Subject: Tender for island supply drones, technical needs

Dear design office,

Our public supply service carries post, chilled medicines and fresh fish between the mainland and small islands. Ferries are slow and often cancelled. We want an electric cargo drone that takes off and lands vertically and cruises on a wing. We will take 100 a year.

Each flight carries 7.5 kg in two of our insulated boxes, each 300 x 200 x 110 mm, which drip melt water. Routes are up to 20 km, flown at 30 m/s. Take-off mass, cargo included, must stay below 45 kg. Our pads allow 3.5 m of width and 2.5 m of length over everything that sticks out or turns. For the van, two people with hand tools must be able to break it down so that no piece is longer than 1.6 m.

One person loads the boxes and changes the batteries on the pad without tools. A stop control on the outside must cut every propulsion motor.

The aircraft flies over people near the harbours. If one lift motor or one battery fails at full load, it must still land under control. It works in rain and salt air, and must survive being dropped from 100 mm onto its landing gear at full load.

As we buy by tender, every item above will be checked at acceptance. Spare wings and lift motors with their mounts will be ordered later, and any spare must fit any aircraft without rework.

Regards,
Head of Fleet Procurement

## Design

**Half on the wing, half on the rotors**

I start with mass. My figure for the aircraft ready to fly is 27.5 kg, or 35 kg with cargo. I want metal and formed plastic where laminate would be lighter, and I expect that to bring it to about 31.5 kg, 39 kg loaded. So I size everything at 39 kg, or 383 N.

A plain multirotor is the simplest answer. Four 711 mm discs have 1.59 m² between them, so the ideal hover power is 383^1.5 / √(2 × 1.225 × 1.59) = 3.8 kW. At an overall efficiency of 0.56 that is 6.8 kW, or 153 A at 44.4 V. Two 22 Ah packs hold 1.95 kWh, which lasts 17 minutes. The flight takes 11 minutes at 30 m/s and about 4 in hover, so almost nothing is left to pay for the drag.

The other extreme stops the lift rotors in cruise and hangs everything on the wing. At 30 m/s the air presses with 551 Pa. Both panels of a 3 m wing, 235 mm deep at the root and 150 mm at the tip, give 380 N at the stall, which is no margin. A safe wing needs about twice the area. Inside 3.5 m that means nearly twice the chord, and the trailing edge then comes close to the rear rotors.

So the rotors keep turning and share the load. The wing carries half at a lift coefficient of 191 / (551 × 0.54) = 0.64. The rotors carry the rest and steer, so I need no tailplane or fin. Ailerons help in roll.

Losing one motor decides the rotor count. With four single rotors, one failure is a crash. I stack eight in four coaxial pairs. Eight discs side by side would hover on less power, but they need more or longer arms. If one of a pair stops, its partner must give 97 N, and it can give 107 N.

The hubs stand 625 mm out and 725 mm fore and aft. The front discs end about 300 mm ahead of the wing, and the rear ones begin about 200 mm behind it.

**Leaning motors, level body**

Rotors must lean forward to fly forward. With upright motors the whole body would fly nose-down and the wing would lose its angle. I roll each pair 17.2° about its arm. That gives 15° of forward lean, and the sideways parts cancel between left and right. The body cruises level, and it hovers and stands 15° nose-up. From the beams to the middle of the feet, the front legs therefore measure 340 mm and the rear ones 244 mm, and all four stand plumb.

At half the weight the leaning rotors pull 191 × tan 15° = 51 N. The pusher motor gives 2.2 N m at 8,000 rpm, or 1.8 kW. At 0.7 efficiency that is 43 N at 30 m/s. The airframe may therefore drag 94 N. Arms and legs stand in the stream, so this needs a flight test. The 432 mm propeller clears the rear discs by about 47 mm sideways, so I cannot go much larger.

A lift motor in hover turns at 4,800 × √(48.4 / 107) = 3,230 rpm. It draws 850 W, so at 0.85 efficiency it gives 850 × 0.85 / 338 rad/s = 2.1 N m, against 2.2 rated and 5 peak. That is thin, so the winding's heat over four minutes of hover has to be worked out. After a failure the partner needs 4.3 N m, so the rule is to land at once.

An aileron sees about 551 Pa × 0.72 × 0.028 × 0.014 m = 0.16 N m. Its servo is rated for 0.4 N m and works it 1:1.

**Tubes that carry the lift**

Each arm is a bought 32 x 29 mm carbon tube. Two rotors at full thrust, 214 N, act 534 mm beyond the socket: 114 N m on 1,047 mm³ is 109 MPa. The arm slides 108 mm into a turned aluminium socket, where a cross bolt sets its angle and a collar grips it. Milled blocks hold the sockets between folded plates.

The wing panels slide 300 mm onto a 22 mm carbon joiner. The stall lift of 190 N a panel acts 0.65 m out: 124 N m on 561 mm³ is 221 MPa. Aluminium 6061 would be at 80 per cent of its yield there, so carbon stays. The supplier still has to state what both tubes bear. An 8 mm pin sets the incidence. It lies off the line of the spar, so each panel fits its own side only.

**A drawer that runs uphill**

Nose-up on its legs, the pod has only just over 50 mm under its rear end. Belly doors cannot open there. At the front there are 270 mm, well away from the pusher. So the cargo rides in a drawer that slides 550 mm forward in grooved beech runners. It runs uphill, so the cargo's own weight (74 N × sin 15° = 19 N) helps to push it back. A spring plunger under the belly holds it shut and catches it when drawn. Held down, the plunger lets the drawer right out.

Between the lashing eyes there are 688 mm for two boxes. The tray's floor is flat for over 200 mm across, and 131 mm stay free under the lowest bolt ends. The first box is pushed back before the second goes in. Drawn and loaded, the cargo's centre lies about 0.37 m ahead of the front feet. The aircraft's own weight behind them more than balances it, but not by enough: about 309 N × 0.2 m = 62 N m stand against 74 × 0.37 = 27 N m, and lifting out the rear pack takes away 16. A hand pressing with 24 N on the drawer's end, 0.8 m out, then tips it. Before release the drawer needs a leg that stands on the pad when it is drawn, as a tipping aircraft can hurt the person loading it. Under the drawer's front there are 270 mm when it is shut and 410 mm when it is drawn, so the leg must fold. Its hinge, its catches and its place in flight have to be worked out.

**Sheet, powder and formed shells at 100 a year**

A laminate hull would save kilos, but it needs moulds and hand lay-up for every shell. I use folded 5052 sheet for the frame, laser-cut plywood for floors and most ribs, sintered PA12 for the tail cone and small intricate pieces, and vacuum-formed ASA for hull, fairings and wing skins. Forming needs shapes that release. The hull is therefore split down its centre and under the canopy, and each wing along its chord plane, with the last 8 mm of its section cut off blunt. Foam poured into the closed wing keeps 1 mm skins from buckling.

The landing gear is two 50.8 x 25.4 x 1.5 mm box beams with four rigid tubular legs on rubber balls. At the deck's bolts the beam keeps about 1,480 mm³, so it yields at 1,480 × 276 MPa = 408 N m. I estimate 290 N m for the 100 mm drop, if rubber and beams give 10 mm together. The rubber and the beams are the only springs.

**594 amps through the middle**

All nine motors at their peak draw 8 × 68 + 50 = 594 A, or 297 A a pack. Each pack gives 330 A for 10 s. A pack alone gives 225 A steadily, against 153 A in hover. Each has its own disconnect and terminals on one distribution board, and each of the nine outlets has its own 80 A fuse. The stop button opens both disconnects and leaves the avionics alive. On the fuselage a hand would reach it only past turning blades, so it sits in the end face of the left wing tip, about 520 mm outside the discs. The tip is 23 mm high inside, which takes a slim 16 mm button and its 20 mm nut. Its two loops run through four more poles in the wing's plug, and their cable lies in the wing's foam, as a break through both would stop every motor in flight. The button is pressed inward, as 309 N × 0.19 m / 1.31 m = 45 N downward would tip the aircraft.

Each arm tube carries two power pairs and two signal leads, with like poles lying diagonally so that their fields cancel. The leads end in a connector that mates as the arm slides in. The rear compass still lies over the rear leads and may be turned by some 2° in hover. Heading therefore comes from two satellite receivers 884 mm apart, and the compasses only back them up.

**Building it and opening it again**

The side frames are riveted to the deck, then come gear beams, shelf, arm boxes and pack stops. Electrics, tail cone, top plate and hull sides follow, then pod and legs. Arms and wings are built on the bench and slid on. In service, three thumb screws free the canopy, and each pack lifts out after two straps and a plug. A wing comes off with one thumb screw, an arm with its bolt and collar screw.

**Against the brief**

Four changes are not yet in the model: the drawer's leg, seals for the lashing eyes' holes, a seal for the left wing's plug, and insulation between the side frames and the joiner's sleeve.

- 100 a year: not shown. The chosen processes suit it, but the hours of bonding, foaming and assembly must be added up. Only the formed shells, the rubber feet and the foam battery pads need shaped tools.
- 7.5 kg and two boxes: met; 847 N of thrust lifts 383 N, and the boxes have 688 mm of length and 131 mm of height, and need 600 and 110.
- Melt water: not shown. The drawer's liner is 60 mm deep, but the lashing eyes' four holes in its floor need seals, and I must ask you how much the boxes drip.
- 30 m/s: to be tested, as the drag is unknown.
- 20 km: to be tested. I estimate 4.6 kW for 11 minutes plus 4 minutes of hover, 1.3 of 1.95 kWh.
- Below 45 kg: met, at about 39 kg.
- Pad of 3.5 x 2.5 m: met, at 3.0 x 2.2 m, also with the drawer drawn.
- Longest piece 1.6 m, hand tools: met; a wing panel with its pin is 1.43 m.
- Loading and batteries without tools: missed; no tool is needed, but loading is safe only once the drawer has its leg.
- Outside stop: met while the wing's plug is dry; it cuts all nine motors, and a hand reaches it about 520 mm outside the lift discs.
- One battery lost: current met in steady hover, 153 of 225 A. Full throttle would ask 594 A of a pack that gives 330, so a thrust limit has to be set. The servos hang on a single 8 V converter, so if that fails with its pack the rotors must steer without ailerons, which is to be tested. One motor lost: thrust met at 44.4 V with a tenth to spare, but only if all four pairs carry alike, so the centre of gravity must be worked out. The partner needs 35 V before losses, which sets the lowest charge for flight; thrust on nearly empty batteries, the partner's heating and the control are to be tested.
- Rain and salt: to be tested. The vents and the pod's notches for the beams are open. The left wing's plug has no seal either, and salt water in it could open both stop loops in flight, or bridge them when the button is pressed. It is therefore packed with silicone grease each time the wing goes on, but grease can be forgotten: the plug needs a seal before release. The bare aluminium side frames also need insulating from the joiner's carbon sleeve, or salt water will corrode them there. I rely on potted controllers, varnished boards and three drains at the low points.
- 100 mm drop: to be tested.
- Spares that fit: to be tested on the first batch; pins, jigs and mating connectors are there for it.

design.py (build123d, millimetres) builds the pieces and their assembly, and ends with product, the parts list, where each made piece names the folder of its shop programs. Part 1 of 4:

FILE: design.py
"""Winged X8 cargo drone with a pusher.

Body axes: x to the left wing, y aft, z up from the deck, amid the four lift rotors. The motors lean forward, so that the
body flies level in cruise; it hovers, and stands on its legs, nose-up by PITCH.
"""
import functools
import math

from build123d import *


sin, cos, tan = (lambda angle, f=f: f(math.radians(angle)) for f in (math.sin, math.cos, math.tan))
UP, DOWN = (Align.CENTER, Align.CENTER, Align.MIN), (Align.CENTER, Align.CENTER, Align.MAX)
SIDES = (1, -1)
GLUE, SEAM = 0.1, 0.18  # bond lines: between pieces, and between the halves of a shell
CLEAR = {3: 3.4, 4: 4.5, 5: 5.5}
CLINCH_HOLE = {3: 4.2, 4: 5.4, 5: 6.4}
COARSE = {3: 0.5, 4: 0.7, 5: 0.8, 8: 1.25}
RIVET_D, RIVET_HOLE = 4, 4.1


# Attitude and rotor layout
PITCH, ARM_SWEEP = 15, 30
MOTOR_ROLL = math.degrees(math.atan(tan(PITCH) / cos(ARM_SWEEP)))
ROTOR_X, ROTOR_Y, ROTOR_D, ROTOR_PITCH = 625, 725, 711, 234
ARM_Z = {-1: 100, 1: 195}  # front, rear
ARM_LENGTH, ARM_CROSS = ROTOR_X / cos(ARM_SWEEP), ROTOR_Y - ROTOR_X * tan(ARM_SWEEP)
CORNERS = {"front left": (1, -1), "front right": (-1, -1), "rear right": (-1, 1), "rear left": (1, 1)}
BLADE_ANGLES = {"front left": (49, 59), "front right": (74, 167), "rear right": (110, 117), "rear left": (38, 80)}  # upper, lower
TAIL_Z, PUSHER_D, PUSHER_PITCH = 203, 432, 305

# Fuselage: y, half width, bottom, top, height of the lower and of the upper rounding. The deck closes it below z = 0.
HALF_WIDTH, SHELL, CROWN, TAIL_END = 88, 1.5, 268, 700
SPLIT_Z, TAIL_JOINT = 226, 470  # seams of canopy and tail cone
FORE_ROWS = [(-605, 1, 158, 162, 1.5, 1.5), (-585, 42, 117, 199, 40, 36), (-540, 72, 77, 230, 70, 52), (-480, 86, 38, 252, 84, 52),
             (-415, HALF_WIDTH, 0, 264, 88, 48), (-350, HALF_WIDTH, -38, CROWN, 80, 46), (-290, HALF_WIDTH, -60, CROWN, 52, 46)]
AFT_ROWS = [(230, HALF_WIDTH, -60, CROWN, 52, 46), (310, HALF_WIDTH, -32, CROWN, 82, 46), (360, 87, 20, CROWN, 100, 48), (420, 84, 90, 267, 92, 56),
            (TAIL_JOINT, 79, 123, 265, 76, 62), (570, 59, 148, 254, 54, 50), (TAIL_END, 28, TAIL_Z - 28, TAIL_Z + 28, 27.7, 27.7)]
GASKET_T, GASKET_SQUEEZE, GASKET_W = 3, 1, 8
SEAL_WASHER, SEAL_SQUEEZE = (12, 4, 1), 0.2  # under the canopy's screws
CANOPY_Z = SPLIT_Z + GASKET_T - GASKET_SQUEEZE
POST_YS, POST_D, POST_TAP = (-300, 0, 300), 9.525, 12
ARM_PORTS = {-1: (87.1, 25.3, 21.5), 1: (83.7, 24.3, 21.5)}  # front, rear: x of the skin, half length, half height
PORT_SEAL, TAIL_SEAL = (3, 80, 118), (1.2, 5)  # foam round each arm socket (wall, from, to) and round the tail cone's lip (thickness, width)
VENT, VENT_YS, VENT_Z = (44, 6), (-272, -258, -244), 100  # air inlets
DRAIN_D, HEEL_DRAIN, BELLY_DRAIN = 5, (8, 352, 4), (65, 386)  # where fuselage and pod lie lowest on the ground and in hover
PROBE_AT, PROBE_D, PROBE_L, AIRSPEED, AIRSPEED_Y = (10, 174), 5, 88, (24, 22, 58), -516  # pitot tube and its sensor
CONE_WALL, CONE_LIP, CONE_PLAY = 1.5, 6, 0.8
OUTLET, OUTLET_YS = (30, 6), (590, 608, 626)  # air outlets in the cone's flanks
FIREWALL_D, FIREWALL_FLANGE, SPIGOT_D, SPIGOT_L, FIREWALL_BORE, FIREWALL_FLOOR = 56, 3, 48, 12, 39, 5
FIREWALL_CENTRE, FIREWALL_LEADS, PUSHER_PCD = 12, (13, 10), 30

# Inner frame
DECK_T, DECK_HALF, DECK_LIP = 1.21, 152.2, 18
FRAME_T, FRAME_X, FRAME_END, FRAME_FOOT, FRAME_HEEL, FRAME_BRIM = 1.52, 60, 352, 42, 300, 79
TOP_T, TOP_END = 1.21, TAIL_JOINT - CONE_LIP - 1
FRAME_TOP = SPLIT_Z - TOP_T
BEAM_Y, BEAM_W, BEAM_H, BEAM_T, BEAM_HALF = 185, 50.8, 25.4, 1.5, 212
FOOT_X, FOOT_RIVET_YS, BEAM_BOLT_Y = 50.5, (-288, -70, 70, 288), 19
BEAM_SPACER = (7, 4.3, 24)  # it passes the beam's lower wall and bears on the upper one, so that its bolt cannot crush the beam
TOP_SCREW_X, TOP_SCREW_YS = 70.5, (-330, -140, 140, 330)
POWER_WINDOW, WINDOW_R, TRIM_T, TRIM_LIP = (0, 54, 92, 40), 10, 1.2, 1.5  # y, z, length, height
FRAME_WINDOWS = [POWER_WINDOW, (0, 131, 84, 36), (-312, 155, 56, 44), (312, 118, 56, 34),
                 *((way * y, z, length, 66) for y, length in ((116, 86), (216, 74)) for way in SIDES for z in (52, 132)),
                 (-222, 196, 86, 26), (-116, 196, 86, 26), (222, 196, 86, 26)]
TOP_WINDOWS, TOP_WINDOW_W, KEY_HOLE = [(-425, -316), (-284, -16), (16, 284), (316, 408)], 114, 10
RAIL, RAIL_T, RAIL_YS = 12.7, 1.5, (-280, 220)
SHELF_T, SHELF_L, SHELF_LIP, SHELF_Z, SHELF_Y, SHELF_RIVET = 1.52, 56, 22, 98, 312, (17, 13)
UNIT_SCREWS, UNIT_SEAT = [(18, 10), (-18, 10)], 14  # they lie under the windows of the plates above
DECK_LEAD, BEAM_LEAD_X, DECK_LEAD_HOLE, GROMMET_LIP, GROMMET_WALL = (68, -BEAM_Y), 156, 8, 1.4, 2.5
LANE, OUTER_LANE, SKIN_LANE = 73, 79, 83.5  # cable runs between a side frame and the skin
POWER_LEAD, LOOM_Z, LOOM_PITCH, LOOM_CLIMB, LOOM_DROP = 4, 56.5, 4.5, 73, 6  # four power leads lie one over the other; they climb to the rear arms and dip under the front ones
TIE, TIE_SLOT, TIE_SPOTS = (4.8, 1.2), (5.4, 2), [(-272, LOOM_Z), (-60, LOOM_Z), (60, LOOM_Z), (272, LOOM_Z + LOOM_CLIMB)]
TIE_LOOP = (-POWER_LEAD / 2 - 0.2, 3 * LOOM_PITCH + POWER_LEAD / 2 + 0.2)

# Arm roots. Lengths along an arm count from where it crosses the centre plane.
PLATE_T, PLATE_LIP, PLATE_TAIL, PLATE_RIVETS, LIP_RIVET = 2.66, 24, (-86, -14), (-74, -50, -26), 15
PLATE_NOSE = {"front upper": [(61, 76), (61, 148)], "rear upper": [(47, 102)], "lower": [(47, 102)]}
PLATE_EDGE, PLATE_RELIEF, LOOM_HOLE, LOOM_HOLE_Y = (1, 2), 5, 44, 2
BLOCK_FROM, BLOCK_L, BLOCK_W, BLOCK_H, BLOCK_BOLTS, BLOCK_WAIST = 28, 44, 56, 44, (15, 22), 7
BLOCK_SLIT, LOCATING_HOLE = 2, 4.2
SOCKET_PILOT, SOCKET_D, SOCKET_NECK, SOCKET_END, SOCKET_DEPTH, SOCKET_WAY = 35, 39, 37, 188, 108, 28.575
SOCKET_SLIT, SOCKET_PIN, SOCKET_FLATS, FIT = (2, 34), 141, 37, 0.06
COLLAR_D, COLLAR_T, COLLAR_LUG, COLLAR_SCREW, SLIT = 47, 16, (32, 20), 26, 3.2
ARM_D, ARM_WALL, ARM_SHORT = 32, 1.5, 48
ARM_BORE, ARM_GAP, CAP_LIP, CAP_PLUG, GUIDE_L = 32.1, 0.5, 1.2, 18, 24
ARM_LEADS = {"red": (5.7, -6.2, POWER_LEAD), "black": (5.7, 6.2, POWER_LEAD), "white": (10.7, 5.3, 2.4)}  # of the upper controller: across, up, diameter
RISERS = {"red": 12.5, "black": 7.5, "white": 14}  # where each lead turns toward the arm
RECEPTACLE, RECEPTACLE_FLANGE, RECEPTACLE_SCREWS = (28, 51), (38, 41, 3), [(15, 16.5), (-15, -16.5)]
ARM_PLUG_L, ARM_PLUG_NOSE = 20, (22.6, 14.5, 9.5)  # it mates as the arm slides in; diameter, length and flat of its nose
TAIL_BOLT, TAIL_SPACER = (38, 94), (8, 5.3)

# Motor mounts, counted from the motor axis
CLAMP_W, CLAMP_H, CLAMP_T, CLAMP_BOLT, CLAMP_XS = 52, 42, 14, 21, (-58, -136)
MOUNT_T, MOTOR_PCD, MOUNT_HOLE, EAR_R = 4.76, 40, 24, 7
ESC_L, ESC_H, ESC_T, ESC_END, ESC_Y, ESC_SCREWS, ESC_SCREW_Y = 96, 40, 17, -50, 27, (-76, -118), 33
ESC_PLUG, ESC_PLUG_Y, ESC_PLUG_OUT, ESC_PINS = (20, 10, 14), 34, 10, {"red": -6.2, "black": 6.2, "white": 0}
MOTOR_D, MOTOR_H, HUB_D, HUB_T, HUB_BORE, HUB_PCD, ROTOR_PLATE_T = 80, 40, 36, 10, 10, 23, 3.04
MOTOR_Z = CLAMP_H / 2 + MOUNT_T
# Blade sections: radius, chord, angle (None: from the pitch), thickness over chord
LIFT_BLADE = [(14, 20, 4, 0.42), (45, 20, 14, 0.36), (80, 42, 20, 0.14), (125, 54, None, 0.09), (200, 50, None, 0.08), (290, 36, None, 0.08),
              (340, 23, None, 0.08), (ROTOR_D / 2, 11, None, 0.1)]
PUSHER_BLADE = [(10, 14, 30, 0.5), (35, 18, 36, 0.32), (75, 31, None, 0.14), (120, 32, None, 0.1), (175, 24, None, 0.09), (PUSHER_D / 2, 10, None, 0.1)]
PUSHER_MOTOR_D, PUSHER_MOTOR_L, PUSHER_HUB, PUSHER_WASHER = 56, 44, (28, 12), (24, 3)

# Wing, counted from the chord plane under the spar
WING_TIP, ROOT_CHORD, TIP_CHORD, WING_NOSE = 1500, 235, 150, 55
BLUNT = 8  # a formed skin cannot end in a knife edge
WING_ROOT = HALF_WIDTH + 0.2
WING_Z, INCIDENCE, SPAR_Z, SKIN, WEDGE, SLOPES = 196, 3, 4.6, 1, 56, {1: 0.21, -1: 0.115}  # section and incidence
TAPER = (ROOT_CHORD - TIP_CHORD) / (WING_TIP - HALF_WIDTH)
SPAR_D, JOINER_D, JOINER_BORE, JOINER_HALF, INNER_SPAR_END, OUTER_SPAR = 25, 22, 18, 388, 480, (388.2, 1380, 20)
LOCK_Y, LEAD_Y, PIN_Y, PIN_D, PIN_L, PIN_OUT, LEAD_HOLE = 28, 52, 100, 8, 50, 20, 8
PIN_Z = SPAR_Z - 4  # off the line of spar, screw and plug, so that a panel fits on its own side only
NOSE_TAPE, EDGE_STRIP, CONDUIT = (8, 0.3), (-20, -12), (7.6, 7)  # inside the two seams of the skins, and round the servo's lead
ROOT_RIB_T, RIB_T, TIP_RIB_T, RIB_XS, WEB_TONGUE = 3.04, 3, 6, (113, 330, 530, 690, 870, 1050, 1220), 70
WING_PLUG, WING_SOCKET, WING_SOCKET_HOLE = (7.7, 10), (12.8, 16), 13  # the connector for servo and stop button mates as the wing slides on
WING_BLOCK = (-24, 116, 176, 216)
# Stop button, sunk in the left tip: place, hole, recess for its rim, nut, length of thread and body, lead
STOP_AT, STOP_HOLE, STOP_RIM, STOP_NUT, STOP_BODY, STOP_LEAD = (16, 3.6), 16.2, (18.4, 2), (20, 8), (13, 28), 2.4
# Aileron and servo, counted from the trailing edge at the horn
HORN_X, AILERON_L, HINGE_Y, CUT_Y, CUT_R, END_GAP, AILERON_TRAVEL = 631, 720, -36, -41, 2.4, 0.4, 20
HINGE_Z = -HINGE_Y * (SLOPES[1] - SLOPES[-1]) / 2
HINGE_PIN, HINGE_BORE, HINGE_BUSH, HINGE_GRIP, HINGE_RIB_T, HINGE_SCREW, REAR_SPAR = (3, 24), 3.03, 5, 4, 24, (3.2, 2.3), (-51, -43)
HORN_T, HORN_L, HORN_PIN, HORN_PIN_Y, LINK_HOLE, LINK_PIN, LINK_PLAY = 1.52, 18, (2, 12), 14, 3, 2.97, 0.2
HINGE_XS = (-HORN_T / 2 - END_GAP - HINGE_RIB_T / 2, HORN_T / 2 + AILERON_L + END_GAP + HINGE_RIB_T / 2)
CUT_XS = (HINGE_XS[0] - HINGE_RIB_T / 2 - END_GAP, HINGE_XS[1] + HINGE_RIB_T / 2 + END_GAP)
HATCH_Y, HATCH, HATCH_T, HATCH_SCREW, HATCH_SLOT, SERVO_FRAME = -111, (96, 42), 1.5, (43.5, 16), (11, 24), (108, 52, 12)
SERVO, SERVO_GAP, SERVO_AXIS = (30, 10, 35), 4, 6
SERVO_LUG, SERVO_SCREW_Y = (5.6, 1.5), 18.2

# Cargo pod. Fairing rows: distance from the bay, half width at top and bottom, top, bottom, corner radius.
BAY_HALF, POD_TOP, POD_BOTTOM, POD_DEPTH, POD_T, POD_LIP, BELLY_T, BELLY_SEAM = 418, 150, 135, 180, 0.61, 20, 0.8, 3
POD_LEAN = math.degrees(math.atan((POD_TOP - POD_BOTTOM) / (POD_DEPTH - BELLY_T - DECK_T)))
FORMER_T, FORMER_RIM, FORMER_R, FLOOR_T, BATTEN_W = 12, 17, 6, 4, 30
FAIRING_DRAFT, FAIRING_LAP = 3, SHELL - POD_T
FAIRING_MOUTH = (FORMER_T / 2, POD_TOP + FAIRING_LAP, POD_BOTTOM + FAIRING_LAP, FAIRING_LAP - DECK_T, BELLY_T - FAIRING_LAP - POD_DEPTH, FORMER_R + SHELL)
BOW_ROWS = [FAIRING_MOUTH, (42, 144, 127, -2.8, -175, 10), (82, 127, 106, -6, -164, 14), (122, 99, 78, -10, -147, 18), (160, 56, 44, -20, -120, 18), (183, 3, 3, -42, -86, 2)]
STERN_ROWS = [FAIRING_MOUTH, (44, 136, 122, -2.8, -170, 9), (84, 111, 100, -5.4, -157, 10), (128, 74, 66, -9, -139, 11), (164, 35, 33, -13, -120, 11),
              (182, 3, 3, -22, -102, 2)]
POD_SCREW_X, POD_SCREW_YS, NUT_PLATE = 139, (-396, -234, 246), (14, 28, 7.94)  # unevenly spaced, so that the pod fits one way round
POD_SEAL = (2 * (POD_TOP - POD_LIP) - 0.4, FORMER_T / 2, 1)  # between the former and the deck
POD_FOOT_X, POD_FOOT_YS, POD_FOOT = 124, (-394, 284), (24, 32)
LINER, LINER_T, LINER_DRAFT, LINER_R = (226, 800, 60), 0.8, 5, 8

# Cargo drawer: bow, front, floor and liner slide forward out of the pod
BAY_IN, RUNNER, RUNNER_X, GROOVE = BAY_HALF - FORMER_T / 2, (12, 12.5), 121, (7, 4.4, 4.5)  # the groove: depth, width, height above the frame
DRAWER_PLAY, DRAWER_STEP, DRAWER_LEAD, DRAWER_TRAVEL = 0.5, 0.3, 1.5, 550
TENON, TENON_XS, MORTISE_R, DRAWER_SEAL, EYE_AT = 30, (-80, 0, 80), 1.6, (POD_SEAL[0], 4, 1.5), (80, 350)
PULL, PULL_X, PULL_TILT = (35, 14), 80, 5
LATCH_Y, LATCH_PIN, LATCH_STROKE, LATCH_THREAD, LATCH_HEX, LATCH_KNOB = -398, 5, 5, (8, 1), (10, 4), (16, 10)
LATCH_PLATE, LATCH_BUSH = (40, 16, 7.94), (9, 5.2)

# Landing gear: the legs stand plumb
LEG_X, LEG_D, LEG_WALL, LEG_BORE, FRONT_LEG, LEG_START, LEG_BOLT_Z = 187, 19.05, 1.5, 19.2, 340, 3, 30
LEG_LENGTH = {-1: FRONT_LEG, 1: FRONT_LEG - 2 * BEAM_Y * sin(PITCH)}
FLANGE, FLANGE_BOLT, BARREL, BARREL_L, BARREL_FILLET = (50, 46, 6), (18.5, 16), 26, 48, 5
BALL_D, BALL_MOUTH, BALL_GRIP = 36, 13, 1
FOOT_WASHER = (18, 6.4, 1.6)  # keeps the tube from cutting the rubber
BAR_D, BAR_WALL, BAR_ABOVE, BAR_OUT, BAR_START = 15.875, 0.9, 105, 10, 13
BAR_SPAN = 2 * BEAM_Y * cos(PITCH)
TEE_D, TEE_H, TEE_ARM_D, TEE_ARM_L = 27, 32, 22, 40
SADDLE, SADDLE_SCREW, SADDLE_GAP, SADDLE_PLAY = (36, 24, 10), 13, 0.6, 0.2
ALTIMETER, RANGEFINDER = (38, 112, 30), (36, 62, 26)
BEAM_UNDER = -DECK_T - BEAM_H
STAND = BALL_D / 2 + FRONT_LEG - BEAM_Y * sin(PITCH) - BEAM_UNDER * cos(PITCH)

# Supply and avionics
VOLTS = 44.4
PACK, PACK_Y, PAD_T, STRAP, STRAP_YS, STRAP_SLOT = (100, 220, 140), 162, 10, (25, 1.2), (122, 246), (3.6, 27)
PACK_PLUG, PACK_PLUG_Y, PACK_SOCKET, PACK_LEAD, PACK_HANDLE = (46, 26, 30), 80, 8, 9.5, (106, 26, 24, 10)  # the handle: hand room, width, thickness
STOP_H, STOP_PAD, STOP_PLAY, STOP_RIVET, STOP_ZS = 32, (92, 30, 2), 0.5, 8, (92, 92, 92, 70)  # front to rear; the pusher's controller slides out over the last
PAD = (2 * FRAME_FOOT - 4, PACK[1] - 10, 8)
DISCONNECT, DISCONNECT_Y, WELL_D, WELL_FLOOR, PACK_LEAD_Y = (52, 40, 50), 24, 14, 5, 36.5
CONTROL_PLUG, CONTROL_PLUG_Y, PUSHER_ESC = (28, 7, 12), 9, (72, 54, 24)
POWER_BOARD, POWER_HOLES, STANDOFF_L = (110, 90, 3.2), (24, 28.5), 10
XT90, XT90_X, XT90_PITCH, XT90_PINS, TERMINAL, TERMINAL_AT = (21, 10.3, 32), 42.5, 19, 10.9, (16, 16, 14), (9.5, 22)
XT90_HOLE, TERMINAL_HOLE, TERMINAL_GRID = 6.2, 1.7, 2.54
XT90_SPOTS = [(side, row) for side in SIDES for row in (-2, -1, 1, 2)] + [(1, 0)]
REGULATOR, REGULATOR_AT, REGULATOR_HOLES = (118, 68, 1.6), 112, (55, 29)
CONVERTER_XS, FEED_OFFSET, HEADER_Y = {"first 5 V": -28, "8 V": 6, "second 5 V": 40}, -15.6, 28
FEED_PITCH, FEED_HOLE = 3.96, 1.7  # JST VH
HEADERS = {"Feed plug": (8, 8.5, 16), "Regulator plug": (12.5, 6.4, 12), "Servo rail plug": (10, 6.4, 12)}  # battery in, 5 V and 8 V: none fits another's place
INLETS = {"Power plug": (12, 5, 8), "Servo power plug": (10, 5, 8)}
TRAY, TRAY_AT, DAMPER_AT, DAMPER = (100, 62, 1.52), -52, (42, 23), (12, 10, 7)
AUTOPILOT, RADIO, RADIO_Y, BOX_SCREW_X = (68, 44, 30), (56, 44, 20), -480, 20
AIRSPEED_SCREWS, PLUG, PLUG_OUT = [(7, 0), (-7, 0)], (7, 4, 8), 5
ANTENNA, ANTENNA_YS, ANTENNA_SCREW_X = (42, 16), (-452, 432), 12

BODY = Pos(0, 0, STAND) * Rot(-PITCH, 0, 0)
WING = Pos(0, 0, WING_Z) * Rot(-INCIDENCE, 0, 0) * Pos(0, 0, -SPAR_Z)


# ---------------------------------------------------------------- shapes that several pieces are cut from

def blend(rows, at):
    """The row at a station, on curves through the given rows that never overshoot them."""
    steps = [b[0] - a[0] for a, b in zip(rows, rows[1:])]
    rates = [[(v - u) / h for u, v in zip(a, b)] for a, b, h in zip(rows, rows[1:], steps)]
    slopes = [rates[0], *([2 * p * q / (p + q) if p * q > 0 else 0 for p, q in zip(a, b)] for a, b in zip(rates, rates[1:])), rates[-1]]
    k = max(i for i in range(len(steps)) if i == 0 or rows[i][0] <= at)
    h = steps[k]
    t = (at - rows[k][0]) / h
    return [(1 + 2 * t) * (1 - t) ** 2 * a + t * (1 - t) ** 2 * h * p + t * t * (3 - 2 * t) * b + t * t * (t - 1) * h * q
            for a, b, p, q in zip(rows[k], rows[k + 1], slopes[k], slopes[k + 1])]


def inset(rows, wall, ways):
    """Rows a wall further in. ways: for each size, how it changes, and the size whose slope counts."""
    def slope(k, i):
        a, b = rows[max(k - 1, 0)], rows[min(k + 1, len(rows) - 1)]
        return (b[i] - a[i]) / (b[0] - a[0])
    return [(row[0], *(v + way * wall * math.hypot(1, slope(k, i)) for v, (way, i) in zip(row[1:], ways))) for k, row in enumerate(rows)]


def from_tip(rows, count):
    """Sections that crowd toward the tip in the first row, which they close in a round."""
    tip, way = rows[0][0], math.copysign(1, rows[-1][0] - rows[0][0])
    roots = [(math.sqrt(abs(row[0] - tip)), *row[1:]) for row in rows]
    spots = [roots[-1][0] * k / count for k in range(count + 1)]
    return [(tip + way * q * q, *blend(roots, q)[1:]) for q in spots]


def hull_section(y, half, bottom, top, lower, upper):
    def crown(z, rise, way):
        points = [Vector(way * half * cos(a), y, z + rise * sin(a)) for a in range(0, 181, 15)]
        ends = [Vector(0, 0, rise * math.radians(15) * k) for k in SIDES]
        return Edge.make_spline(points, ends, parameters=list(range(13)), scale=False)
    low, high = bottom + lower, top - upper
    return Wire([crown(high, upper, 1), Edge.make_line((-half, y, high), (-half, y, low)), crown(low, -lower, -1), Edge.make_line((half, y, low), (half, y, high))])


HULL_WAYS = [(-1, 1), (1, 2), (-1, 3), (-1, 2), (-1, 3)]


def waist(wall, y):
    return (y, *(v + way * wall for v, (way, _) in zip(AFT_ROWS[0][1:], HULL_WAYS)))


def aft_rows(wall):
    return [waist(wall, AFT_ROWS[0][0] - 60), waist(wall, AFT_ROWS[0][0]), *inset(AFT_ROWS, wall, HULL_WAYS)[1:]]


def aft_hull(wall, start, end, count):
    return Solid.make_loft([hull_section(*blend(aft_rows(wall), start + (end - start) * k / count)) for k in range(count + 1)])


@functools.cache
def hull(wall=0.0):
    """The fuselage from its nose to a little past the tail joint, or the room inside a wall."""
    nose_end, aft_start = FORE_ROWS[-1][0], AFT_ROWS[0][0]
    nose = from_tip([(FORE_ROWS[0][0] + wall, *FORE_ROWS[0][1:]), *inset(FORE_ROWS, wall, HULL_WAYS)[1:-1], waist(wall, nose_end)], 22)
    middle = [waist(wall, y) for y in range(nose_end, aft_start, 26)[1:]]
    aft = [blend(aft_rows(wall), y) for y in range(aft_start, TAIL_JOINT + 50, 20)]
    return Solid.make_loft([hull_section(*row) for row in nose + middle + aft])


def slab(x0, x1, y0, y1, z0, z1):
    return Solid.make_box(x1 - x0, y1 - y0, z1 - z0, Plane((x0, y0, z0)))


@functools.cache
def hull_plan(wall, end):
    """The outline of the fuselage at the canopy's split, laid on z = 0."""
    top = (hull(wall) & slab(-200, 200, -700, end, SPLIT_Z, CROWN + 10)).faces().sort_by(Axis.Z)[0]
    return top.translate((0, 0, -SPLIT_Z))


def fairing_section(y, upper, lower, top, bottom, radius):
    corners = Wire.make_polygon([(upper, y, top), (-upper, y, top), (-lower, y, bottom), (lower, y, bottom)])
    face = Face(corners)
    return face.fillet_2d(radius, face.vertices()).outer_wire()


FAIRING_WAYS = [(-1, 1), (-1, 2), (-1, 3), (1, 4), (-1, 3)]


def fairing_body(rows, wall=0.0):
    """A fairing along +y, or the room inside it; both run on past the mouth with their draft."""
    def skirt(back):
        return (rows[0][0] - back, *(v + way * (wall - back * tan(FAIRING_DRAFT)) for v, (way, _) in zip(rows[0][1:], FAIRING_WAYS)))
    tip = (rows[-1][0] - wall, *rows[-1][1:])
    stations = [tip, *inset(rows, wall, FAIRING_WAYS)[-2:0:-1], skirt(0), skirt(12), skirt(60)]
    return Solid.make_loft([fairing_section(*row) for row in from_tip(stations, 40)])


def chord(x):
    return ROOT_CHORD - TAPER * (x - HALF_WIDTH)


def trailing_edge(x):
    """Where the two faces would meet; the edge is cut off blunt ahead of it."""
    return chord(x) - WING_NOSE + BLUNT


def crest(x, side):
    return SLOPES[side] * (trailing_edge(x) + WEDGE) / 2


def half_foil(x, side, wall=0.0, drop=0.0):
    """The upper or lower half of the wing's section, a wall in from its outside and run on by drop past the chord plane."""
    slope, end, high = SLOPES[side], trailing_edge(x), crest(x, side) - wall
    nose, knee, thick = wall - WING_NOSE, end - WEDGE, wall * math.hypot(1, SLOPES[side])
    at = lambda y, z: Vector(x, y, side * z)
    tail = at(end + (drop - thick) / slope, -drop)
    edges = [Edge.make_bezier(at(nose, 0), at(nose, 0.55 * high), at(0.55 * nose, high), at(0, high)),
             Edge.make_bezier(at(0, high), at(knee / 2, high), at(knee, slope * WEDGE - thick)),
             Edge.make_line(at(knee, slope * WEDGE - thick), tail), Edge.make_line(tail, at(nose, -drop))]
    return Wire(edges + ([Edge.make_line(at(nose, -drop), at(nose, 0))] if drop else []))


def wing_room(side):
    return Solid.make_loft([half_foil(x, side, SKIN, 1.5) for x in (WING_ROOT - 15, WING_TIP + 15)], True)


def rib_outline(x):
    """What fits between the skins at x, in the YZ plane; its thin tail is cut off."""
    with BuildSketch() as outline:
        for side in SIDES:
            add(Plane.YZ.offset(x).to_local_coords(Face(half_foil(x, side, SKIN + GLUE))))
        with Locations((trailing_edge(x) + EDGE_STRIP[0] - 2 * GLUE, 0)):
            Rectangle(40, 40, align=(Align.MIN, Align.CENTER), mode=Mode.SUBTRACT)
    return outline.sketch


EDGE = Pos(HORN_X, trailing_edge(HORN_X), 0) * Rot(0, 0, -math.degrees(math.atan(TAPER)))
HATCH_AT = (EDGE * Pos(0, HATCH_Y, 0)).position
HATCH_KNEE = trailing_edge(HATCH_AT.X) - WEDGE
HATCH_SLOPE = SLOPES[-1] * HATCH_AT.Y / HATCH_KNEE
HATCH_Z = SKIN + GLUE - crest(HATCH_AT.X, -1) + SLOPES[-1] * (HATCH_AT.Y ** 2 + (SERVO_FRAME[1] / 2) ** 2) / HATCH_KNEE / 2 + 0.15
SERVO_BAY = EDGE * Pos(0, HATCH_Y, HATCH_Z) * Rot(math.degrees(math.atan(HATCH_SLOPE)), 0, 0)
HINGE = EDGE * Pos(0, HINGE_Y, HINGE_Z)
SERVO_SHAFT = EDGE * Pos((EDGE.inverse() * SERVO_BAY * Pos(0, SERVO_AXIS, SERVO[1] / 2)).position)
LINK = (HINGE.inverse() * SERVO_SHAFT).position
WING_PLUG_BACK = ROOT_RIB_T + 9
CONDUIT_ENDS = Vector(WING_ROOT + WING_PLUG_BACK + 0.5, LEAD_Y, SPAR_Z - 2), (SERVO_BAY * Pos(-SERVO_FRAME[0] / 2 - 0.5, 0, SERVO[1] / 2)).position
CONDUIT_WAY = CONDUIT_ENDS[1] - CONDUIT_ENDS[0]
STOP_ENDS = Vector(WING_ROOT + WING_PLUG_BACK, LEAD_Y, SPAR_Z + 4.8), Vector(WING_TIP - STOP_RIM[1] - STOP_BODY[1], *STOP_AT)  # its lead passes above the servo
STOP_WAY = STOP_ENDS[1] - STOP_ENDS[0]


def in_body(y, z):
    """Where a point of the wing's section lies on the side of the fuselage."""
    return tuple((WING * Pos(0, y, z)).position)[1:]


def bent(points, thickness):
    """The section of sheet that is bent at these corners of its right-hand face, with an inside radius of one thickness."""
    corners = [Vector(p) for p in points]
    ways = [(b - a).normalized() for a, b in zip(corners, corners[1:])]
    left = [Vector(-w.Y, w.X) for w in ways]
    other = [p + (a + b) * (thickness / (1 + a.dot(b))) for p, a, b in zip(corners, [left[0], *left], [*left, left[-1]])]
    face = Face(Wire.make_polygon(corners + other[::-1]))
    for k in range(1, len(corners) - 1):
        outer, inner = (corners[k], other[k]) if ways[k - 1].cross(ways[k]).Z > 0 else (other[k], corners[k])
        for corner, radius in ((outer, 2 * thickness), (inner, thickness)):
            face = face.fillet_2d(radius, [face.vertices().sort_by_distance(corner)[0]])
    return face


def four(x, y):
    return [(x, y), (-x, y), (-x, -y), (x, -y)]


def holes(points, d, mode=Mode.SUBTRACT):
    """Round holes for the sketch that is being drawn."""
    return Sketch([Face(Wire.make_circle(d / 2, Plane((*p, 0)))) for p in points])


def mirrored(part):
    with BuildPart() as other:
        add(mirror(part, Plane.YZ, mode=Mode.PRIVATE))
    return other.part


# ---------------------------------------------------------------- fuselage

def side_openings():
    """What is routed out of a fuselage side, as (y, z)."""
    with BuildSketch() as openings:
        for end, (x, *port) in ARM_PORTS.items():
            with Locations((end * (ARM_CROSS + x * tan(ARM_SWEEP)), ARM_Z[end])):
                Ellipse(*port)
        for y, z, d in ((0, SPAR_Z, JOINER_D + 1), (LOCK_Y, SPAR_Z, 7), (LEAD_Y, SPAR_Z, WING_SOCKET_HOLE), (PIN_Y, PIN_Z, PIN_D + 1)):
            add(holes([in_body(y, z)], d))
        with Locations([(y, VENT_Z) for y in VENT_YS]):
            SlotOverall(*VENT, rotation=90)
    return openings.sketch


@functools.cache
def side_shell():
    bounds = slab(SEAM / 2, 200, -700, TAIL_JOINT - 0.2, GLUE, SPLIT_Z)
    return (hull() & bounds).cut(hull(SHELL)).solid()


def fuselage_side(left):
    with BuildPart() as side:
        add(side_shell())
        with BuildSketch(Plane.YZ):
            add(side_openings())
        extrude(amount=HALF_WIDTH + 5, mode=Mode.SUBTRACT)
        if left:
            with BuildSketch(Plane.XZ.offset(-AIRSPEED_Y)):
                add(holes([PROBE_AT], PROBE_D + 0.5))
            extrude(amount=PROBE_L, mode=Mode.SUBTRACT)
            with BuildSketch(Plane(HEEL_DRAIN, z_dir=(0, -1, 0))):
                Circle(DRAIN_D / 2)
            extrude(amount=3 * DRAIN_D, mode=Mode.SUBTRACT)
    return side.part


def make_left_fuselage_side():
    return fuselage_side(True)


def make_right_fuselage_side():
    return mirrored(fuselage_side(False))


def make_canopy():
    with BuildPart() as canopy:
        add(hull() & slab(-200, 200, -700, TAIL_JOINT - 0.4, CANOPY_Z, 300))
        add(hull(SHELL), mode=Mode.SUBTRACT)
        with BuildSketch(Plane.XY.offset(CROWN - 10)):
            add(holes([(0, y) for y in POST_YS], CLEAR[4]))
        extrude(amount=20, mode=Mode.SUBTRACT)
    return canopy.part


def make_canopy_gasket():
    with BuildPart() as gasket:
        with BuildSketch():
            add(hull_plan(0.0, TOP_END))
            inner = [(HALF_WIDTH - GASKET_W, -420), (68, -480), (44, -518), (0, -534)]
            tail = [(HALF_WIDTH - GASKET_W, 340), (72, 420), (65, TOP_END + 1)]
            with BuildLine():
                Spline(*inner, *((-x, y) for x, y in inner[-2::-1]), tangents=[(0, -1), (0, 1)])
                Polyline(inner[0], *tail, *((-x, y) for x, y in tail[::-1]), (-inner[0][0], inner[0][1]))
            make_face(mode=Mode.SUBTRACT)
        extrude(amount=GASKET_T, dir=(0, 0, 1))
    return gasket.part


def make_tail_cone():
    lip_start, bolt_y, lip_wall = TAIL_JOINT - CONE_LIP, ARM_CROSS + TAIL_BOLT[1], SHELL + CONE_PLAY
    section = lambda wall, like, y: hull_section(y, *blend(aft_rows(wall), like)[1:])
    throat = [section(lip_wall + CONE_WALL, TAIL_JOINT, y) for y in (lip_start - 2, TAIL_JOINT)] + [section(CONE_WALL + 0.6, TAIL_JOINT + 10, TAIL_JOINT + 10)]
    bolts = [(side * TAIL_BOLT[0], bolt_y) for side in SIDES]
    with BuildPart() as pillars:  # between the rear arm plates
        with BuildSketch(Plane.XY.offset(ARM_Z[1] - BLOCK_H / 2)):
            for side in SIDES:
                corners = ((TAIL_BOLT[0], bolt_y - 2), (HALF_WIDTH, TAIL_JOINT + 1), (HALF_WIDTH, bolt_y + 52), (TAIL_BOLT[0] - 5, bolt_y + 4))
                Polygon(*[(side * x, y) for x, y in corners][::side], align=None)
            add(holes(bolts, 15))
            add(holes(bolts, TAIL_SPACER[0] + 3 * GLUE), mode=Mode.SUBTRACT)
        extrude(amount=BLOCK_H)
        add(Solid.make_loft([section(lip_wall + 0.6, TAIL_JOINT, y) for y in (bolt_y - 10, TAIL_JOINT)]
                            + [section(1, y, y) for y in (TAIL_JOINT + 16, bolt_y + 60)], True), mode=Mode.INTERSECT)
    with BuildPart() as cone:
        add(aft_hull(0.0, TAIL_JOINT, TAIL_END, 10))
        add(Solid.make_loft([section(lip_wall, TAIL_JOINT, y) for y in (lip_start, TAIL_JOINT + 1)], True))
        add(aft_hull(CONE_WALL, TAIL_JOINT + 7, TAIL_END - SPIGOT_L, 10), mode=Mode.SUBTRACT)
        add(Solid.make_loft(throat, True), mode=Mode.SUBTRACT)
        add(pillars.part)
        with BuildSketch(Plane.XZ.offset(-TAIL_END)):
            add(holes([(0, TAIL_Z)], SPIGOT_D + 0.3))
        extrude(amount=SPIGOT_L + 1, mode=Mode.SUBTRACT)
        with Locations([Pos(0, TAIL_END - SPIGOT_L / 2, TAIL_Z) * Rot(0, a, 0) * Pos(0, 0, FIREWALL_D / 2) for a in range(0, 360, 90)]):
            Cylinder(3.4, 6, align=UP, mode=Mode.SUBTRACT)
            Cylinder(CLEAR[3] / 2, 6, align=DOWN, mode=Mode.SUBTRACT)
        with BuildSketch(Plane.YZ):
            with Locations([(y, TAIL_Z) for y in OUTLET_YS]):
                SlotOverall(*OUTLET, rotation=90)
        extrude(amount=HALF_WIDTH, both=True, mode=Mode.SUBTRACT)
    return cone.part


def make_firewall():
    """Axis z, with the motor's face at z = 0 and the spigot below it."""
    length = FIREWALL_FLANGE + SPIGOT_L
    with BuildPart() as firewall:
        Cylinder(FIREWALL_D / 2, FIREWALL_FLANGE, align=DOWN)
        Cylinder(SPIGOT_D / 2, length, align=DOWN)
        chamfer(firewall.edges().sort_by(Axis.Z)[0], 0.5)
        with Locations((0, 0, -FIREWALL_FLOOR)):
            Cylinder(FIREWALL_BORE / 2, length, align=DOWN, mode=Mode.SUBTRACT)
        Hole(FIREWALL_CENTRE / 2)
        with Locations((0, FIREWALL_LEADS[0])):
            Hole(FIREWALL_LEADS[1] / 2)
        with PolarLocations(PUSHER_PCD / 2, 4, 45):
            Hole(CLEAR[4] / 2, FIREWALL_FLOOR + 1)
        with Locations([Pos(0, 0, -FIREWALL_FLANGE - SPIGOT_L / 2) * Rot(0, 0, a) * Rot(0, 90, 0) * Pos(0, 0, SPIGOT_D / 2) for a in range(0, 360, 90)]):
            Cylinder(1.5, 6, align=DOWN, mode=Mode.SUBTRACT)
    return firewall.part


# ---------------------------------------------------------------- wing

def skin_openings(side):
    with BuildSketch() as openings:
        with Locations(EDGE * Pos(CUT_XS[0], CUT_Y)):
            Rectangle(CUT_XS[1] - CUT_XS[0], 20 - CUT_Y, align=Align.MIN)
        fillet(openings.vertices(), CUT_R)
        if side < 0:
            with Locations(EDGE * Pos(0, HATCH_Y)):
                RectangleRounded(HATCH[0] + 1, HATCH[1] + 1, 4.5)
    return openings.sketch


@functools.cache
def wing_skin(side):
    with BuildPart() as skin:
        add(Solid.make_loft([half_foil(x, side) for x in (WING_ROOT, WING_TIP)], True))
        add(wing_room(side), mode=Mode.SUBTRACT)
        split(bisect_by=Plane.XY.offset(side * SEAM / 2), keep=Keep.TOP if side > 0 else Keep.BOTTOM)
        split(bisect_by=Plane(EDGE * Pos(0, -BLUNT, 0) * Rot(90, 0, 0)))
        extrude(skin_openings(side), 40, both=True, mode=Mode.SUBTRACT)
    return skin.part


def make_left_upper_skin():
    return wing_skin(1)


def make_left_lower_skin():
    return wing_skin(-1)


def make_right_upper_skin():
    return mirrored(wing_skin(1))


def make_right_lower_skin():
    return mirrored(wing_skin(-1))


def make_root_rib():
    with BuildPart() as rib:
        with BuildSketch(Plane.YZ):
            add(rib_outline(WING_ROOT + ROOT_RIB_T))
            for y, d in ((0, SPAR_D + 0.2), (LOCK_Y, CLINCH_HOLE[5]), (LEAD_Y, LEAD_HOLE), (-30, 16), (76, 16), (122, 10)):
                add(holes([(y, SPAR_Z - (y > PIN_Y) * 2)], d), mode=Mode.SUBTRACT)
            add(holes([(PIN_Y, PIN_Z)], PIN_D + 0.1), mode=Mode.SUBTRACT)
        extrude(amount=ROOT_RIB_T / 2, both=True)
    return rib.part


RIB_NOSE = NOSE_TAPE[0] - WING_NOSE + 0.5


def make_wing_rib(number):
    x = RIB_XS[number - 1]
    with BuildPart() as rib:
        with BuildSketch(Plane.YZ):
            add(rib_outline(x + RIB_T / 2))
            add(holes([(0, SPAR_Z)], (SPAR_D if x < INNER_SPAR_END else JOINER_D) + 0.1), mode=Mode.SUBTRACT)
            add(holes([(-30, SPAR_Z - 1)], LEAD_HOLE), mode=Mode.SUBTRACT)  # for the foam's nozzle
            _, y, z = STOP_ENDS[0] + STOP_WAY * ((x - STOP_ENDS[0].X) / STOP_WAY.X)
            add(holes([(y, z)], STOP_LEAD + 0.6), mode=Mode.SUBTRACT)
            with Locations((RIB_NOSE, 0)):
                Rectangle(20, 60, align=(Align.MAX, Align.CENTER), mode=Mode.SUBTRACT)
            if x < HORN_X:
                _, y, z = CONDUIT_ENDS[0] + CONDUIT_WAY * ((x - CONDUIT_ENDS[0].X) / CONDUIT_WAY.X)
                add(holes([(y, z)], LEAD_HOLE), mode=Mode.SUBTRACT)
            if number == 1:
                add(holes([(PIN_Y, PIN_Z)], PIN_D + 0.1), mode=Mode.SUBTRACT)
            if x > HORN_X:
                with Locations((trailing_edge(x + RIB_T / 2) + REAR_SPAR[0] - 2 * GLUE, 0)):
                    Rectangle(60, 40, align=(Align.MIN, Align.CENTER), mode=Mode.SUBTRACT)
        extrude(amount=RIB_T / 2, both=True)
    return rib.part


def make_tip_rib():
    with BuildPart() as rib:
        with BuildSketch(Plane.YZ):
            add(rib_outline(WING_TIP))
        extrude(amount=TIP_RIB_T / 2, both=True)
    return rib.part


def make_stop_rib():  # the left wing's tip rib, with the stop button in it
    with BuildPart() as rib:
        add(make_tip_rib())
        with Locations(Pos(TIP_RIB_T / 2, *STOP_AT) * Rot(0, 90, 0)):
            Cylinder(STOP_RIM[0] / 2, STOP_RIM[1], align=DOWN, mode=Mode.SUBTRACT)
            Cylinder(STOP_HOLE / 2, 2 * TIP_RIB_T, align=DOWN, mode=Mode.SUBTRACT)
    return rib.part


def make_tip_web():  # its tongue is bonded into the outer spar
    start, end, tongue = OUTER_SPAR[1], WING_TIP - TIP_RIB_T, math.sqrt(OUTER_SPAR[2] ** 2 - TIP_RIB_T ** 2) / 2 - GLUE
    inside = lambda x, side: (x - start, side * (crest(x, side) - SKIN - GLUE))
    with BuildPart() as web:
        with BuildSketch(Plane.XZ):
            Polygon(inside(start, -1), inside(end, -1), inside(end, 1), inside(start, 1), align=None)
            with Locations((0, SPAR_Z)):
                Rectangle(WEB_TONGUE, 2 * tongue, align=(Align.MAX, Align.CENTER))
        extrude(amount=TIP_RIB_T / 2, both=True)
    return web.part


def between_skins(*ys):
    """Corners of the wedge between the skins, ahead of the trailing edge."""
    at = lambda y, side: (y, side * (-y * SLOPES[side] - (SKIN + GLUE) * math.hypot(1, SLOPES[side])))
    return [at(y, -1) for y in ys] + [at(y, 1) for y in ys[::-1]]


REAR_SPAR_L, REAR_SPAR_X = CUT_XS[1] - CUT_XS[0] + 16, sum(CUT_XS) / 2
HINGE_SCREWS = [(way * HINGE_SCREW[0], HINGE_SCREW[1]) for way in SIDES]
SPAR_PILOTS, PILOT_D = [(rib - REAR_SPAR_X + x, z) for rib in HINGE_XS for x, z in HINGE_SCREWS], 1.6
STRIP_LS = {"inner": round(HORN_X + CUT_XS[0] - WING_ROOT - 1), "outer": round(WING_TIP - HORN_X - CUT_XS[1] + 1)}


def make_rear_spar():
    with BuildPart() as spar:
        with BuildSketch(Plane.YZ):
            Polygon(*between_skins(*REAR_SPAR), align=None)
        extrude(amount=REAR_SPAR_L / 2, both=True)
        with BuildSketch(Plane.XZ):
            add(holes(SPAR_PILOTS, PILOT_D))
        extrude(amount=-REAR_SPAR[0] + 1, mode=Mode.SUBTRACT)
    return spar.part


def make_edge_strip(which):  # closes the trailing edge on each side of the aileron; its adhesive fills the thin wedge behind it
    with BuildPart() as strip:
        with BuildSketch(Plane.YZ):
            Polygon(*between_skins(*EDGE_STRIP), align=None)
        extrude(amount=STRIP_LS[which] / 2, both=True)
    return strip.part


def wing_inside(wall, y0, y1):
    """A slice of the room between root rib and tip rib, a wall in from the skins."""
    ends = (WING_ROOT + ROOT_RIB_T + GLUE, WING_TIP - TIP_RIB_T - GLUE)
    upper, lower = (Solid.make_loft([half_foil(x, side, SKIN + wall) for x in ends], True) for side in SIDES)
    return upper.fuse(lower) & slab(0, WING_TIP, y0, y1, -40, 40)


@functools.cache
def make_left_nose_tape():  # laps the seam of the skins from inside
    with BuildPart() as tape:
        add(wing_inside(GLUE, -WING_NOSE, NOSE_TAPE[0] - WING_NOSE))
        add(wing_inside(GLUE + NOSE_TAPE[1], -WING_NOSE, 0), mode=Mode.SUBTRACT)
    return tape.part


def make_right_nose_tape():
    return mirrored(make_left_nose_tape())


@functools.cache
def wing_core():  # foamed in the closed wing, in its jig; it keeps the skins from buckling
    bores = [(0, SPAR_Z, SPAR_D, INNER_SPAR_END), (0, SPAR_Z, JOINER_D, OUTER_SPAR[1]), (PIN_Y, PIN_Z, PIN_D, WING_ROOT - PIN_OUT + PIN_L),
             (LOCK_Y, SPAR_Z, 10, WING_ROOT + 10), (LEAD_Y, SPAR_Z, 12, CONDUIT_ENDS[0].X)]
    with BuildPart() as core:
        add([wing_inside(2 * GLUE + NOSE_TAPE[1], -WING_NOSE, RIB_NOSE - 2 * GLUE), wing_inside(GLUE, RIB_NOSE - 2 * GLUE, ROOT_CHORD)])
        add([slab(x - RIB_T / 2 - GLUE, x + RIB_T / 2 + GLUE, RIB_NOSE - GLUE, ROOT_CHORD, -40, 40) for x in RIB_XS], mode=Mode.SUBTRACT)
        add(slab(OUTER_SPAR[1], WING_TIP, -TIP_RIB_T / 2 - GLUE, TIP_RIB_T / 2 + GLUE, -40, 40), mode=Mode.SUBTRACT)
        for y, z, d, end in bores:
            add(Solid.make_cylinder(d / 2 + GLUE, end + GLUE, Plane((0, y, z), z_dir=(1, 0, 0))), mode=Mode.SUBTRACT)
        add(Solid.make_cylinder(CONDUIT[0] / 2 + GLUE, CONDUIT_WAY.length + 2, Plane(CONDUIT_ENDS[0], z_dir=CONDUIT_WAY).offset(-1)), mode=Mode.SUBTRACT)
        for x, y, length in ((0, EDGE_STRIP[0], 2 * WING_TIP), (REAR_SPAR_X, REAR_SPAR[0], REAR_SPAR_L)):
            with Locations(EDGE * Pos(x, y - GLUE, 0)):
                Box(length + 2 * GLUE, 80, 80, align=(Align.CENTER, Align.MIN, Align.CENTER), mode=Mode.SUBTRACT)
        with Locations(SERVO_BAY * Pos(0, 0, SERVO_FRAME[2] + GLUE)):
            Box(SERVO_FRAME[0] + 2 * GLUE, SERVO_FRAME[1] + 2 * GLUE, 30, align=DOWN, mode=Mode.SUBTRACT)
    return core.part


def make_left_wing_core():  # it embeds the stop button's nut and lead; a plug in the nut keeps room for the button and some slack
    with BuildPart() as core:
        add(wing_core())
        for d, start in ((STOP_NUT[0] + 2 * GLUE, WING_TIP - TIP_RIB_T - STOP_NUT[1] - GLUE), (STOP_HOLE, STOP_ENDS[1].X - 20)):
            add(Solid.make_cylinder(d / 2, WING_TIP - start, Plane((start, *STOP_AT), z_dir=(1, 0, 0))), mode=Mode.SUBTRACT)
        add(Solid.make_cylinder(STOP_LEAD / 2 + GLUE, STOP_WAY.length, Plane(STOP_ENDS[0], z_dir=STOP_WAY)), mode=Mode.SUBTRACT)
    return core.part


def make_right_wing_core():
    return mirrored(wing_core())


HINGE_FOOT, HINGE_COUNTERBORE = 3, 4.6


def make_hinge_rib():
    """Its tongue lies between the skins and is screwed to the rear spar from aft, so that the aileron comes off."""
    step = CUT_Y + CUT_R + 0.2
    (_, low), (_, high) = between_skins(step)
    outside = lambda side: [(y, -side * y * SLOPES[side]) for y in (step, -BLUNT)]
    with BuildPart() as rib:
        with BuildSketch(Plane.YZ):
            Polygon((REAR_SPAR[1], high), (REAR_SPAR[1], low), (step, low), *outside(-1), *outside(1)[::-1], (step, high), align=None)
            add(holes([(HINGE_Y, HINGE_Z)], HINGE_BUSH + 2 * GLUE), mode=Mode.SUBTRACT)
        extrude(amount=HINGE_RIB_T / 2, both=True)
        with Locations([Pos(x, REAR_SPAR[1] + HINGE_FOOT, z) * Rot(-90, 0, 0) for x, z in HINGE_SCREWS]):
            Cylinder(HINGE_COUNTERBORE / 2, 40, align=UP, mode=Mode.SUBTRACT)
            Cylinder(1.25, HINGE_FOOT, align=DOWN, mode=Mode.SUBTRACT)
    return rib.part


def aileron_corners():
    """The aileron's section about its hinge: a bevelled nose, and the wing's own wedge."""
    face = lambda y, side: (y, -side * (y + HINGE_Y) * SLOPES[side] - HINGE_Z)
    shoulder, tail, nose = -1.5, -HINGE_Y - BLUNT, (-4.6, 2.6)
    return [nose, (nose[0], -nose[1]), face(shoulder, -1), face(tail, -1), face(tail, 1), face(shoulder, 1)]


HORN_PIN_AT = (HORN_PIN_Y, HORN_PIN_Y * HINGE_Z / HINGE_Y)
AILERON_HOLES = [((0, 0), HINGE_PIN[0] + GLUE, HINGE_PIN[1] - HINGE_GRIP + 1), (HORN_PIN_AT, HORN_PIN[0] + GLUE, HORN_PIN[1])]  # place, diameter, depth


def make_aileron():
    with BuildPart() as aileron:
        with BuildSketch(Plane.YZ):
            Polygon(*aileron_corners(), align=None)
        extrude(amount=AILERON_L / 2, both=True)
        for (y, z), d, depth in AILERON_HOLES:
            with Locations([Pos(side * AILERON_L / 2, y, z) * Rot(0, 90 * side, 0) for side in SIDES]):
                Cylinder(d / 2, depth, align=DOWN, mode=Mode.SUBTRACT)
    return aileron.part


HORN_HOLES = [((0, 0), HINGE_BORE), (HORN_PIN_AT, HORN_PIN[0] + 0.03), ((0, -HORN_L), LINK_HOLE)]


def make_aileron_horn():
    with BuildPart() as horn:
        with BuildSketch(Plane.YZ):
            Polygon(*aileron_corners(), align=None)
            Polygon((0, 0), (-4, 0.9 - HORN_L), (3.4, -HORN_L - 2.1), (14, -2), align=None)
            add(holes([(0, -HORN_L)], 8.2))
            for spot, d in HORN_HOLES:
                add(holes([spot], d), mode=Mode.SUBTRACT)
        extrude(amount=HORN_T / 2, both=True)
    return horn.part


def make_pushrod():
    with BuildPart() as rod:
        with BuildSketch(Plane.YZ):
            with Locations((-LINK.length / 2, 0)):
                Rectangle(LINK.length, 4.5)
            add(holes([(0, 0), (-LINK.length, 0)], 8))
            add(holes([(0, 0), (-LINK.length, 0)], LINK_HOLE), mode=Mode.SUBTRACT)
        extrude(amount=HORN_T / 2, both=True)
    return rod.part


LINK_GRIP, CLIP_GROOVE, CLIP_T, LINK_PIN_HEAD, LINK_PIN_TIP = 2 * HORN_T + LINK_PLAY + 0.1, 2.3, 0.6, (5.5, 1.2), 1.2


def make_link_pin():  # groove for an E-clip DIN 6799 2.3
    with BuildPart() as pin:
        Cylinder(LINK_PIN / 2, LINK_GRIP + CLIP_T + 0.1 + LINK_PIN_TIP, align=DOWN)
        chamfer(pin.edges().sort_by(Axis.Z)[0], 0.3)
        Cylinder(LINK_PIN_HEAD[0] / 2, LINK_PIN_HEAD[1], align=UP)
        with BuildSketch(Plane.XY.offset(-LINK_GRIP)):
            Circle(LINK_PIN)
            Circle(CLIP_GROOVE / 2, mode=Mode.SUBTRACT)
        extrude(amount=-CLIP_T - 0.1, mode=Mode.SUBTRACT)
    return pin.part


SERVO_SCREWS = [(-SERVO_GAP - SERVO[2] / 2, way * SERVO_SCREW_Y) for way in SIDES]

def make_servo_frame():  # a pocket on each side of the arm's slot, so that it serves both wings
    with BuildPart() as frame:
        with BuildSketch():
            RectangleRounded(*SERVO_FRAME[:2], 4)
        extrude(amount=SERVO_FRAME[2])
        with Locations([(side * (SERVO_GAP + SERVO[2] / 2), 0, 0) for side in SIDES]):
            Box(SERVO[2] + 0.4, SERVO[0] + 0.4, SERVO[1] + 0.1, align=UP, mode=Mode.SUBTRACT)
        with BuildSketch():
            with Locations([(side * SERVO_SCREWS[0][0], 0) for side in SIDES]):
                SlotCenterToCenter(2 * SERVO_SCREW_Y, SERVO_LUG[0] + 0.6, rotation=90)
        extrude(amount=(SERVO[1] + SERVO_LUG[1]) / 2, mode=Mode.SUBTRACT)
        with Locations(both_sides(SERVO_SCREWS)):
            Cylinder(0.85, 3 * SERVO_FRAME[2], mode=Mode.SUBTRACT)
        with Locations((0, SERVO_AXIS, 0)):
            Box(2 * SERVO_GAP, 16, SERVO[1] + 0.1, align=UP, mode=Mode.SUBTRACT)
        Box(SERVO_FRAME[0] - 4, 20, SERVO[1] + 0.1, align=UP, mode=Mode.SUBTRACT)  # finger room at the servo's plug
        with Locations((0, 0, SERVO[1] / 2)):
            Cylinder(3, SERVO_FRAME[0], rotation=(0, 90, 0), mode=Mode.SUBTRACT)
        with Locations(four(*HATCH_SCREW)):
            Cylinder(1.1, 3 * SERVO_FRAME[2], mode=Mode.SUBTRACT)
    return frame.part


def make_servo_hatch():
    with BuildPart() as hatch:
        with BuildSketch():
            RectangleRounded(*HATCH, 4)
            with Locations((0, SERVO_AXIS)):
                RectangleRounded(*HATCH_SLOT, 3, mode=Mode.SUBTRACT)
            add(holes(four(*HATCH_SCREW), 3.2), mode=Mode.SUBTRACT)
        extrude(amount=HATCH_T)
    return hatch.part


# ---------------------------------------------------------------- cargo pod

POD_FLOOR_Z = BELLY_T + POD_T - POD_DEPTH
POD_CORNERS = [(POD_BOTTOM, BELLY_T - POD_DEPTH), (POD_TOP, -DECK_T)]
POD_FEET = [(side * POD_FOOT_X, y) for y in POD_FOOT_YS for side in SIDES]
POD_SCREWS = [(side * POD_SCREW_X, y) for y in POD_SCREW_YS for side in SIDES]
DRAWER_Z = POD_FLOOR_Z + FLOOR_T + GROOVE[2]
EYES, LATCH_HOLES = four(*EYE_AT), [(0, LATCH_Y), (0, LATCH_Y + DRAWER_TRAVEL)]  # the latch holds the drawer shut, and catches it when it is drawn


def make_pod_side():
    """The left one; turned end for end it is the right one, so the holes for feet and screws stand at both ends."""
    (low_x, low_z), (top_x, top_z) = POD_CORNERS
    with BuildPart() as side:
        with BuildSketch(Plane.XZ):
            add(bent([(low_x - POD_LIP, low_z), *POD_CORNERS, (top_x - POD_LIP, top_z)], POD_T))
        extrude(amount=BAY_HALF, both=True)
        with BuildSketch(Plane((top_x, 0, top_z), (0, 1, 0), (cos(POD_LEAN), 0, -sin(POD_LEAN)))):
            with Locations((BEAM_Y, 0), (-BEAM_Y, 0)):
                RectangleRounded(BEAM_W + 2, 2 * BEAM_H + 3, 2)
        extrude(amount=POD_LIP + 5, both=True, mode=Mode.SUBTRACT)
        with BuildSketch(Plane.XY.offset(top_z)):
            add(holes([(POD_SCREW_X, way * y) for y in POD_SCREW_YS for way in SIDES], CLEAR[5]))
        extrude(amount=-2, mode=Mode.SUBTRACT)
        with BuildSketch(Plane.XY.offset(low_z)):
            add(holes([(POD_FOOT_X, way * y) for y in POD_FOOT_YS for way in SIDES], CLEAR[5]))
        extrude(amount=2, mode=Mode.SUBTRACT)
    return side.part


def former_outlines():
    inside = POD_T + GLUE
    with BuildSketch() as outer:
        Polygon((POD_BOTTOM - inside, POD_FLOOR_Z + GLUE), (POD_TOP - inside, -DECK_T - inside), (inside - POD_TOP, -DECK_T - inside),
                (inside - POD_BOTTOM, POD_FLOOR_Z + GLUE), align=None)
        window = offset(amount=-FORMER_RIM, kind=Kind.INTERSECTION, mode=Mode.PRIVATE)
        fillet(outer.vertices(), FORMER_R)
    with BuildSketch() as inner:
        add(window)
        fillet(inner.vertices(), FORMER_RIM)
    return outer.sketch, inner.sketch


def make_pod_former():
    outer, window = former_outlines()
    with BuildPart() as former:
        with BuildSketch(Plane.XZ):
            add(outer)
            add(window, mode=Mode.SUBTRACT)
        extrude(amount=FORMER_T / 2, both=True)
    return former.part


def drawer_spigot():
    """The half of the drawer's front that enters the pod."""
    return offset(former_outlines()[0], -DRAWER_STEP, mode=Mode.PRIVATE)


def mortises():
    with BuildSketch() as slots:
        with Locations([(x, DRAWER_Z + FLOOR_T / 2) for x in TENON_XS]):
            RectangleRounded(TENON + 2 * (MORTISE_R + GLUE), FLOOR_T + 2 * GLUE, MORTISE_R)
    return slots.sketch


def make_drawer_front():
    outer, window = former_outlines()
    with BuildPart() as front:
        extrude(Plane.XZ * outer, FORMER_T / 2, dir=(0, -1, 0))
        extrude(Plane.XZ * drawer_spigot(), FORMER_T / 2, dir=(0, 1, 0))
        chamfer(front.edges().group_by(Axis.Y)[-1], DRAWER_LEAD)
        with BuildSketch(Plane.XZ):
            add([window, mortises()])
        extrude(amount=FORMER_T, both=True, mode=Mode.SUBTRACT)
    return front.part


FOOT_NUT = (8, 2.5)


def make_pod_frame():  # carries the runners; the nuts of the feet lie captive in it
    with BuildPart() as frame:
        with BuildSketch():
            RectangleRounded(2 * (RUNNER_X + RUNNER[0]), 2 * (BAY_IN - GLUE), 3)
            with Locations((0, 12)), GridLocations(0, 194, 1, 4):
                RectangleRounded(2 * (POD_BOTTOM - POD_LIP), 174, 14, mode=Mode.SUBTRACT)
            with Locations(POD_FEET):
                RegularPolygon(FOOT_NUT[0] / 2 + 0.15, 6, major_radius=False, mode=Mode.SUBTRACT)
            with Locations((0, LATCH_Y)):
                RectangleRounded(LATCH_PLATE[0] + 4 * GLUE, LATCH_PLATE[1] + 4 * GLUE, 2, mode=Mode.SUBTRACT)
        extrude(amount=FLOOR_T)
    return frame.part


def make_drawer_runner():  # the left one; turned end for end it is the right one
    with BuildPart() as runner:
        with BuildSketch(Plane.XZ):
            Rectangle(*RUNNER, align=Align.MIN)
            with Locations((0, GROOVE[2])):
                Rectangle(*GROOVE[:2], align=Align.MIN, mode=Mode.SUBTRACT)
        extrude(amount=BAY_IN - GLUE, both=True)
    return runner.part
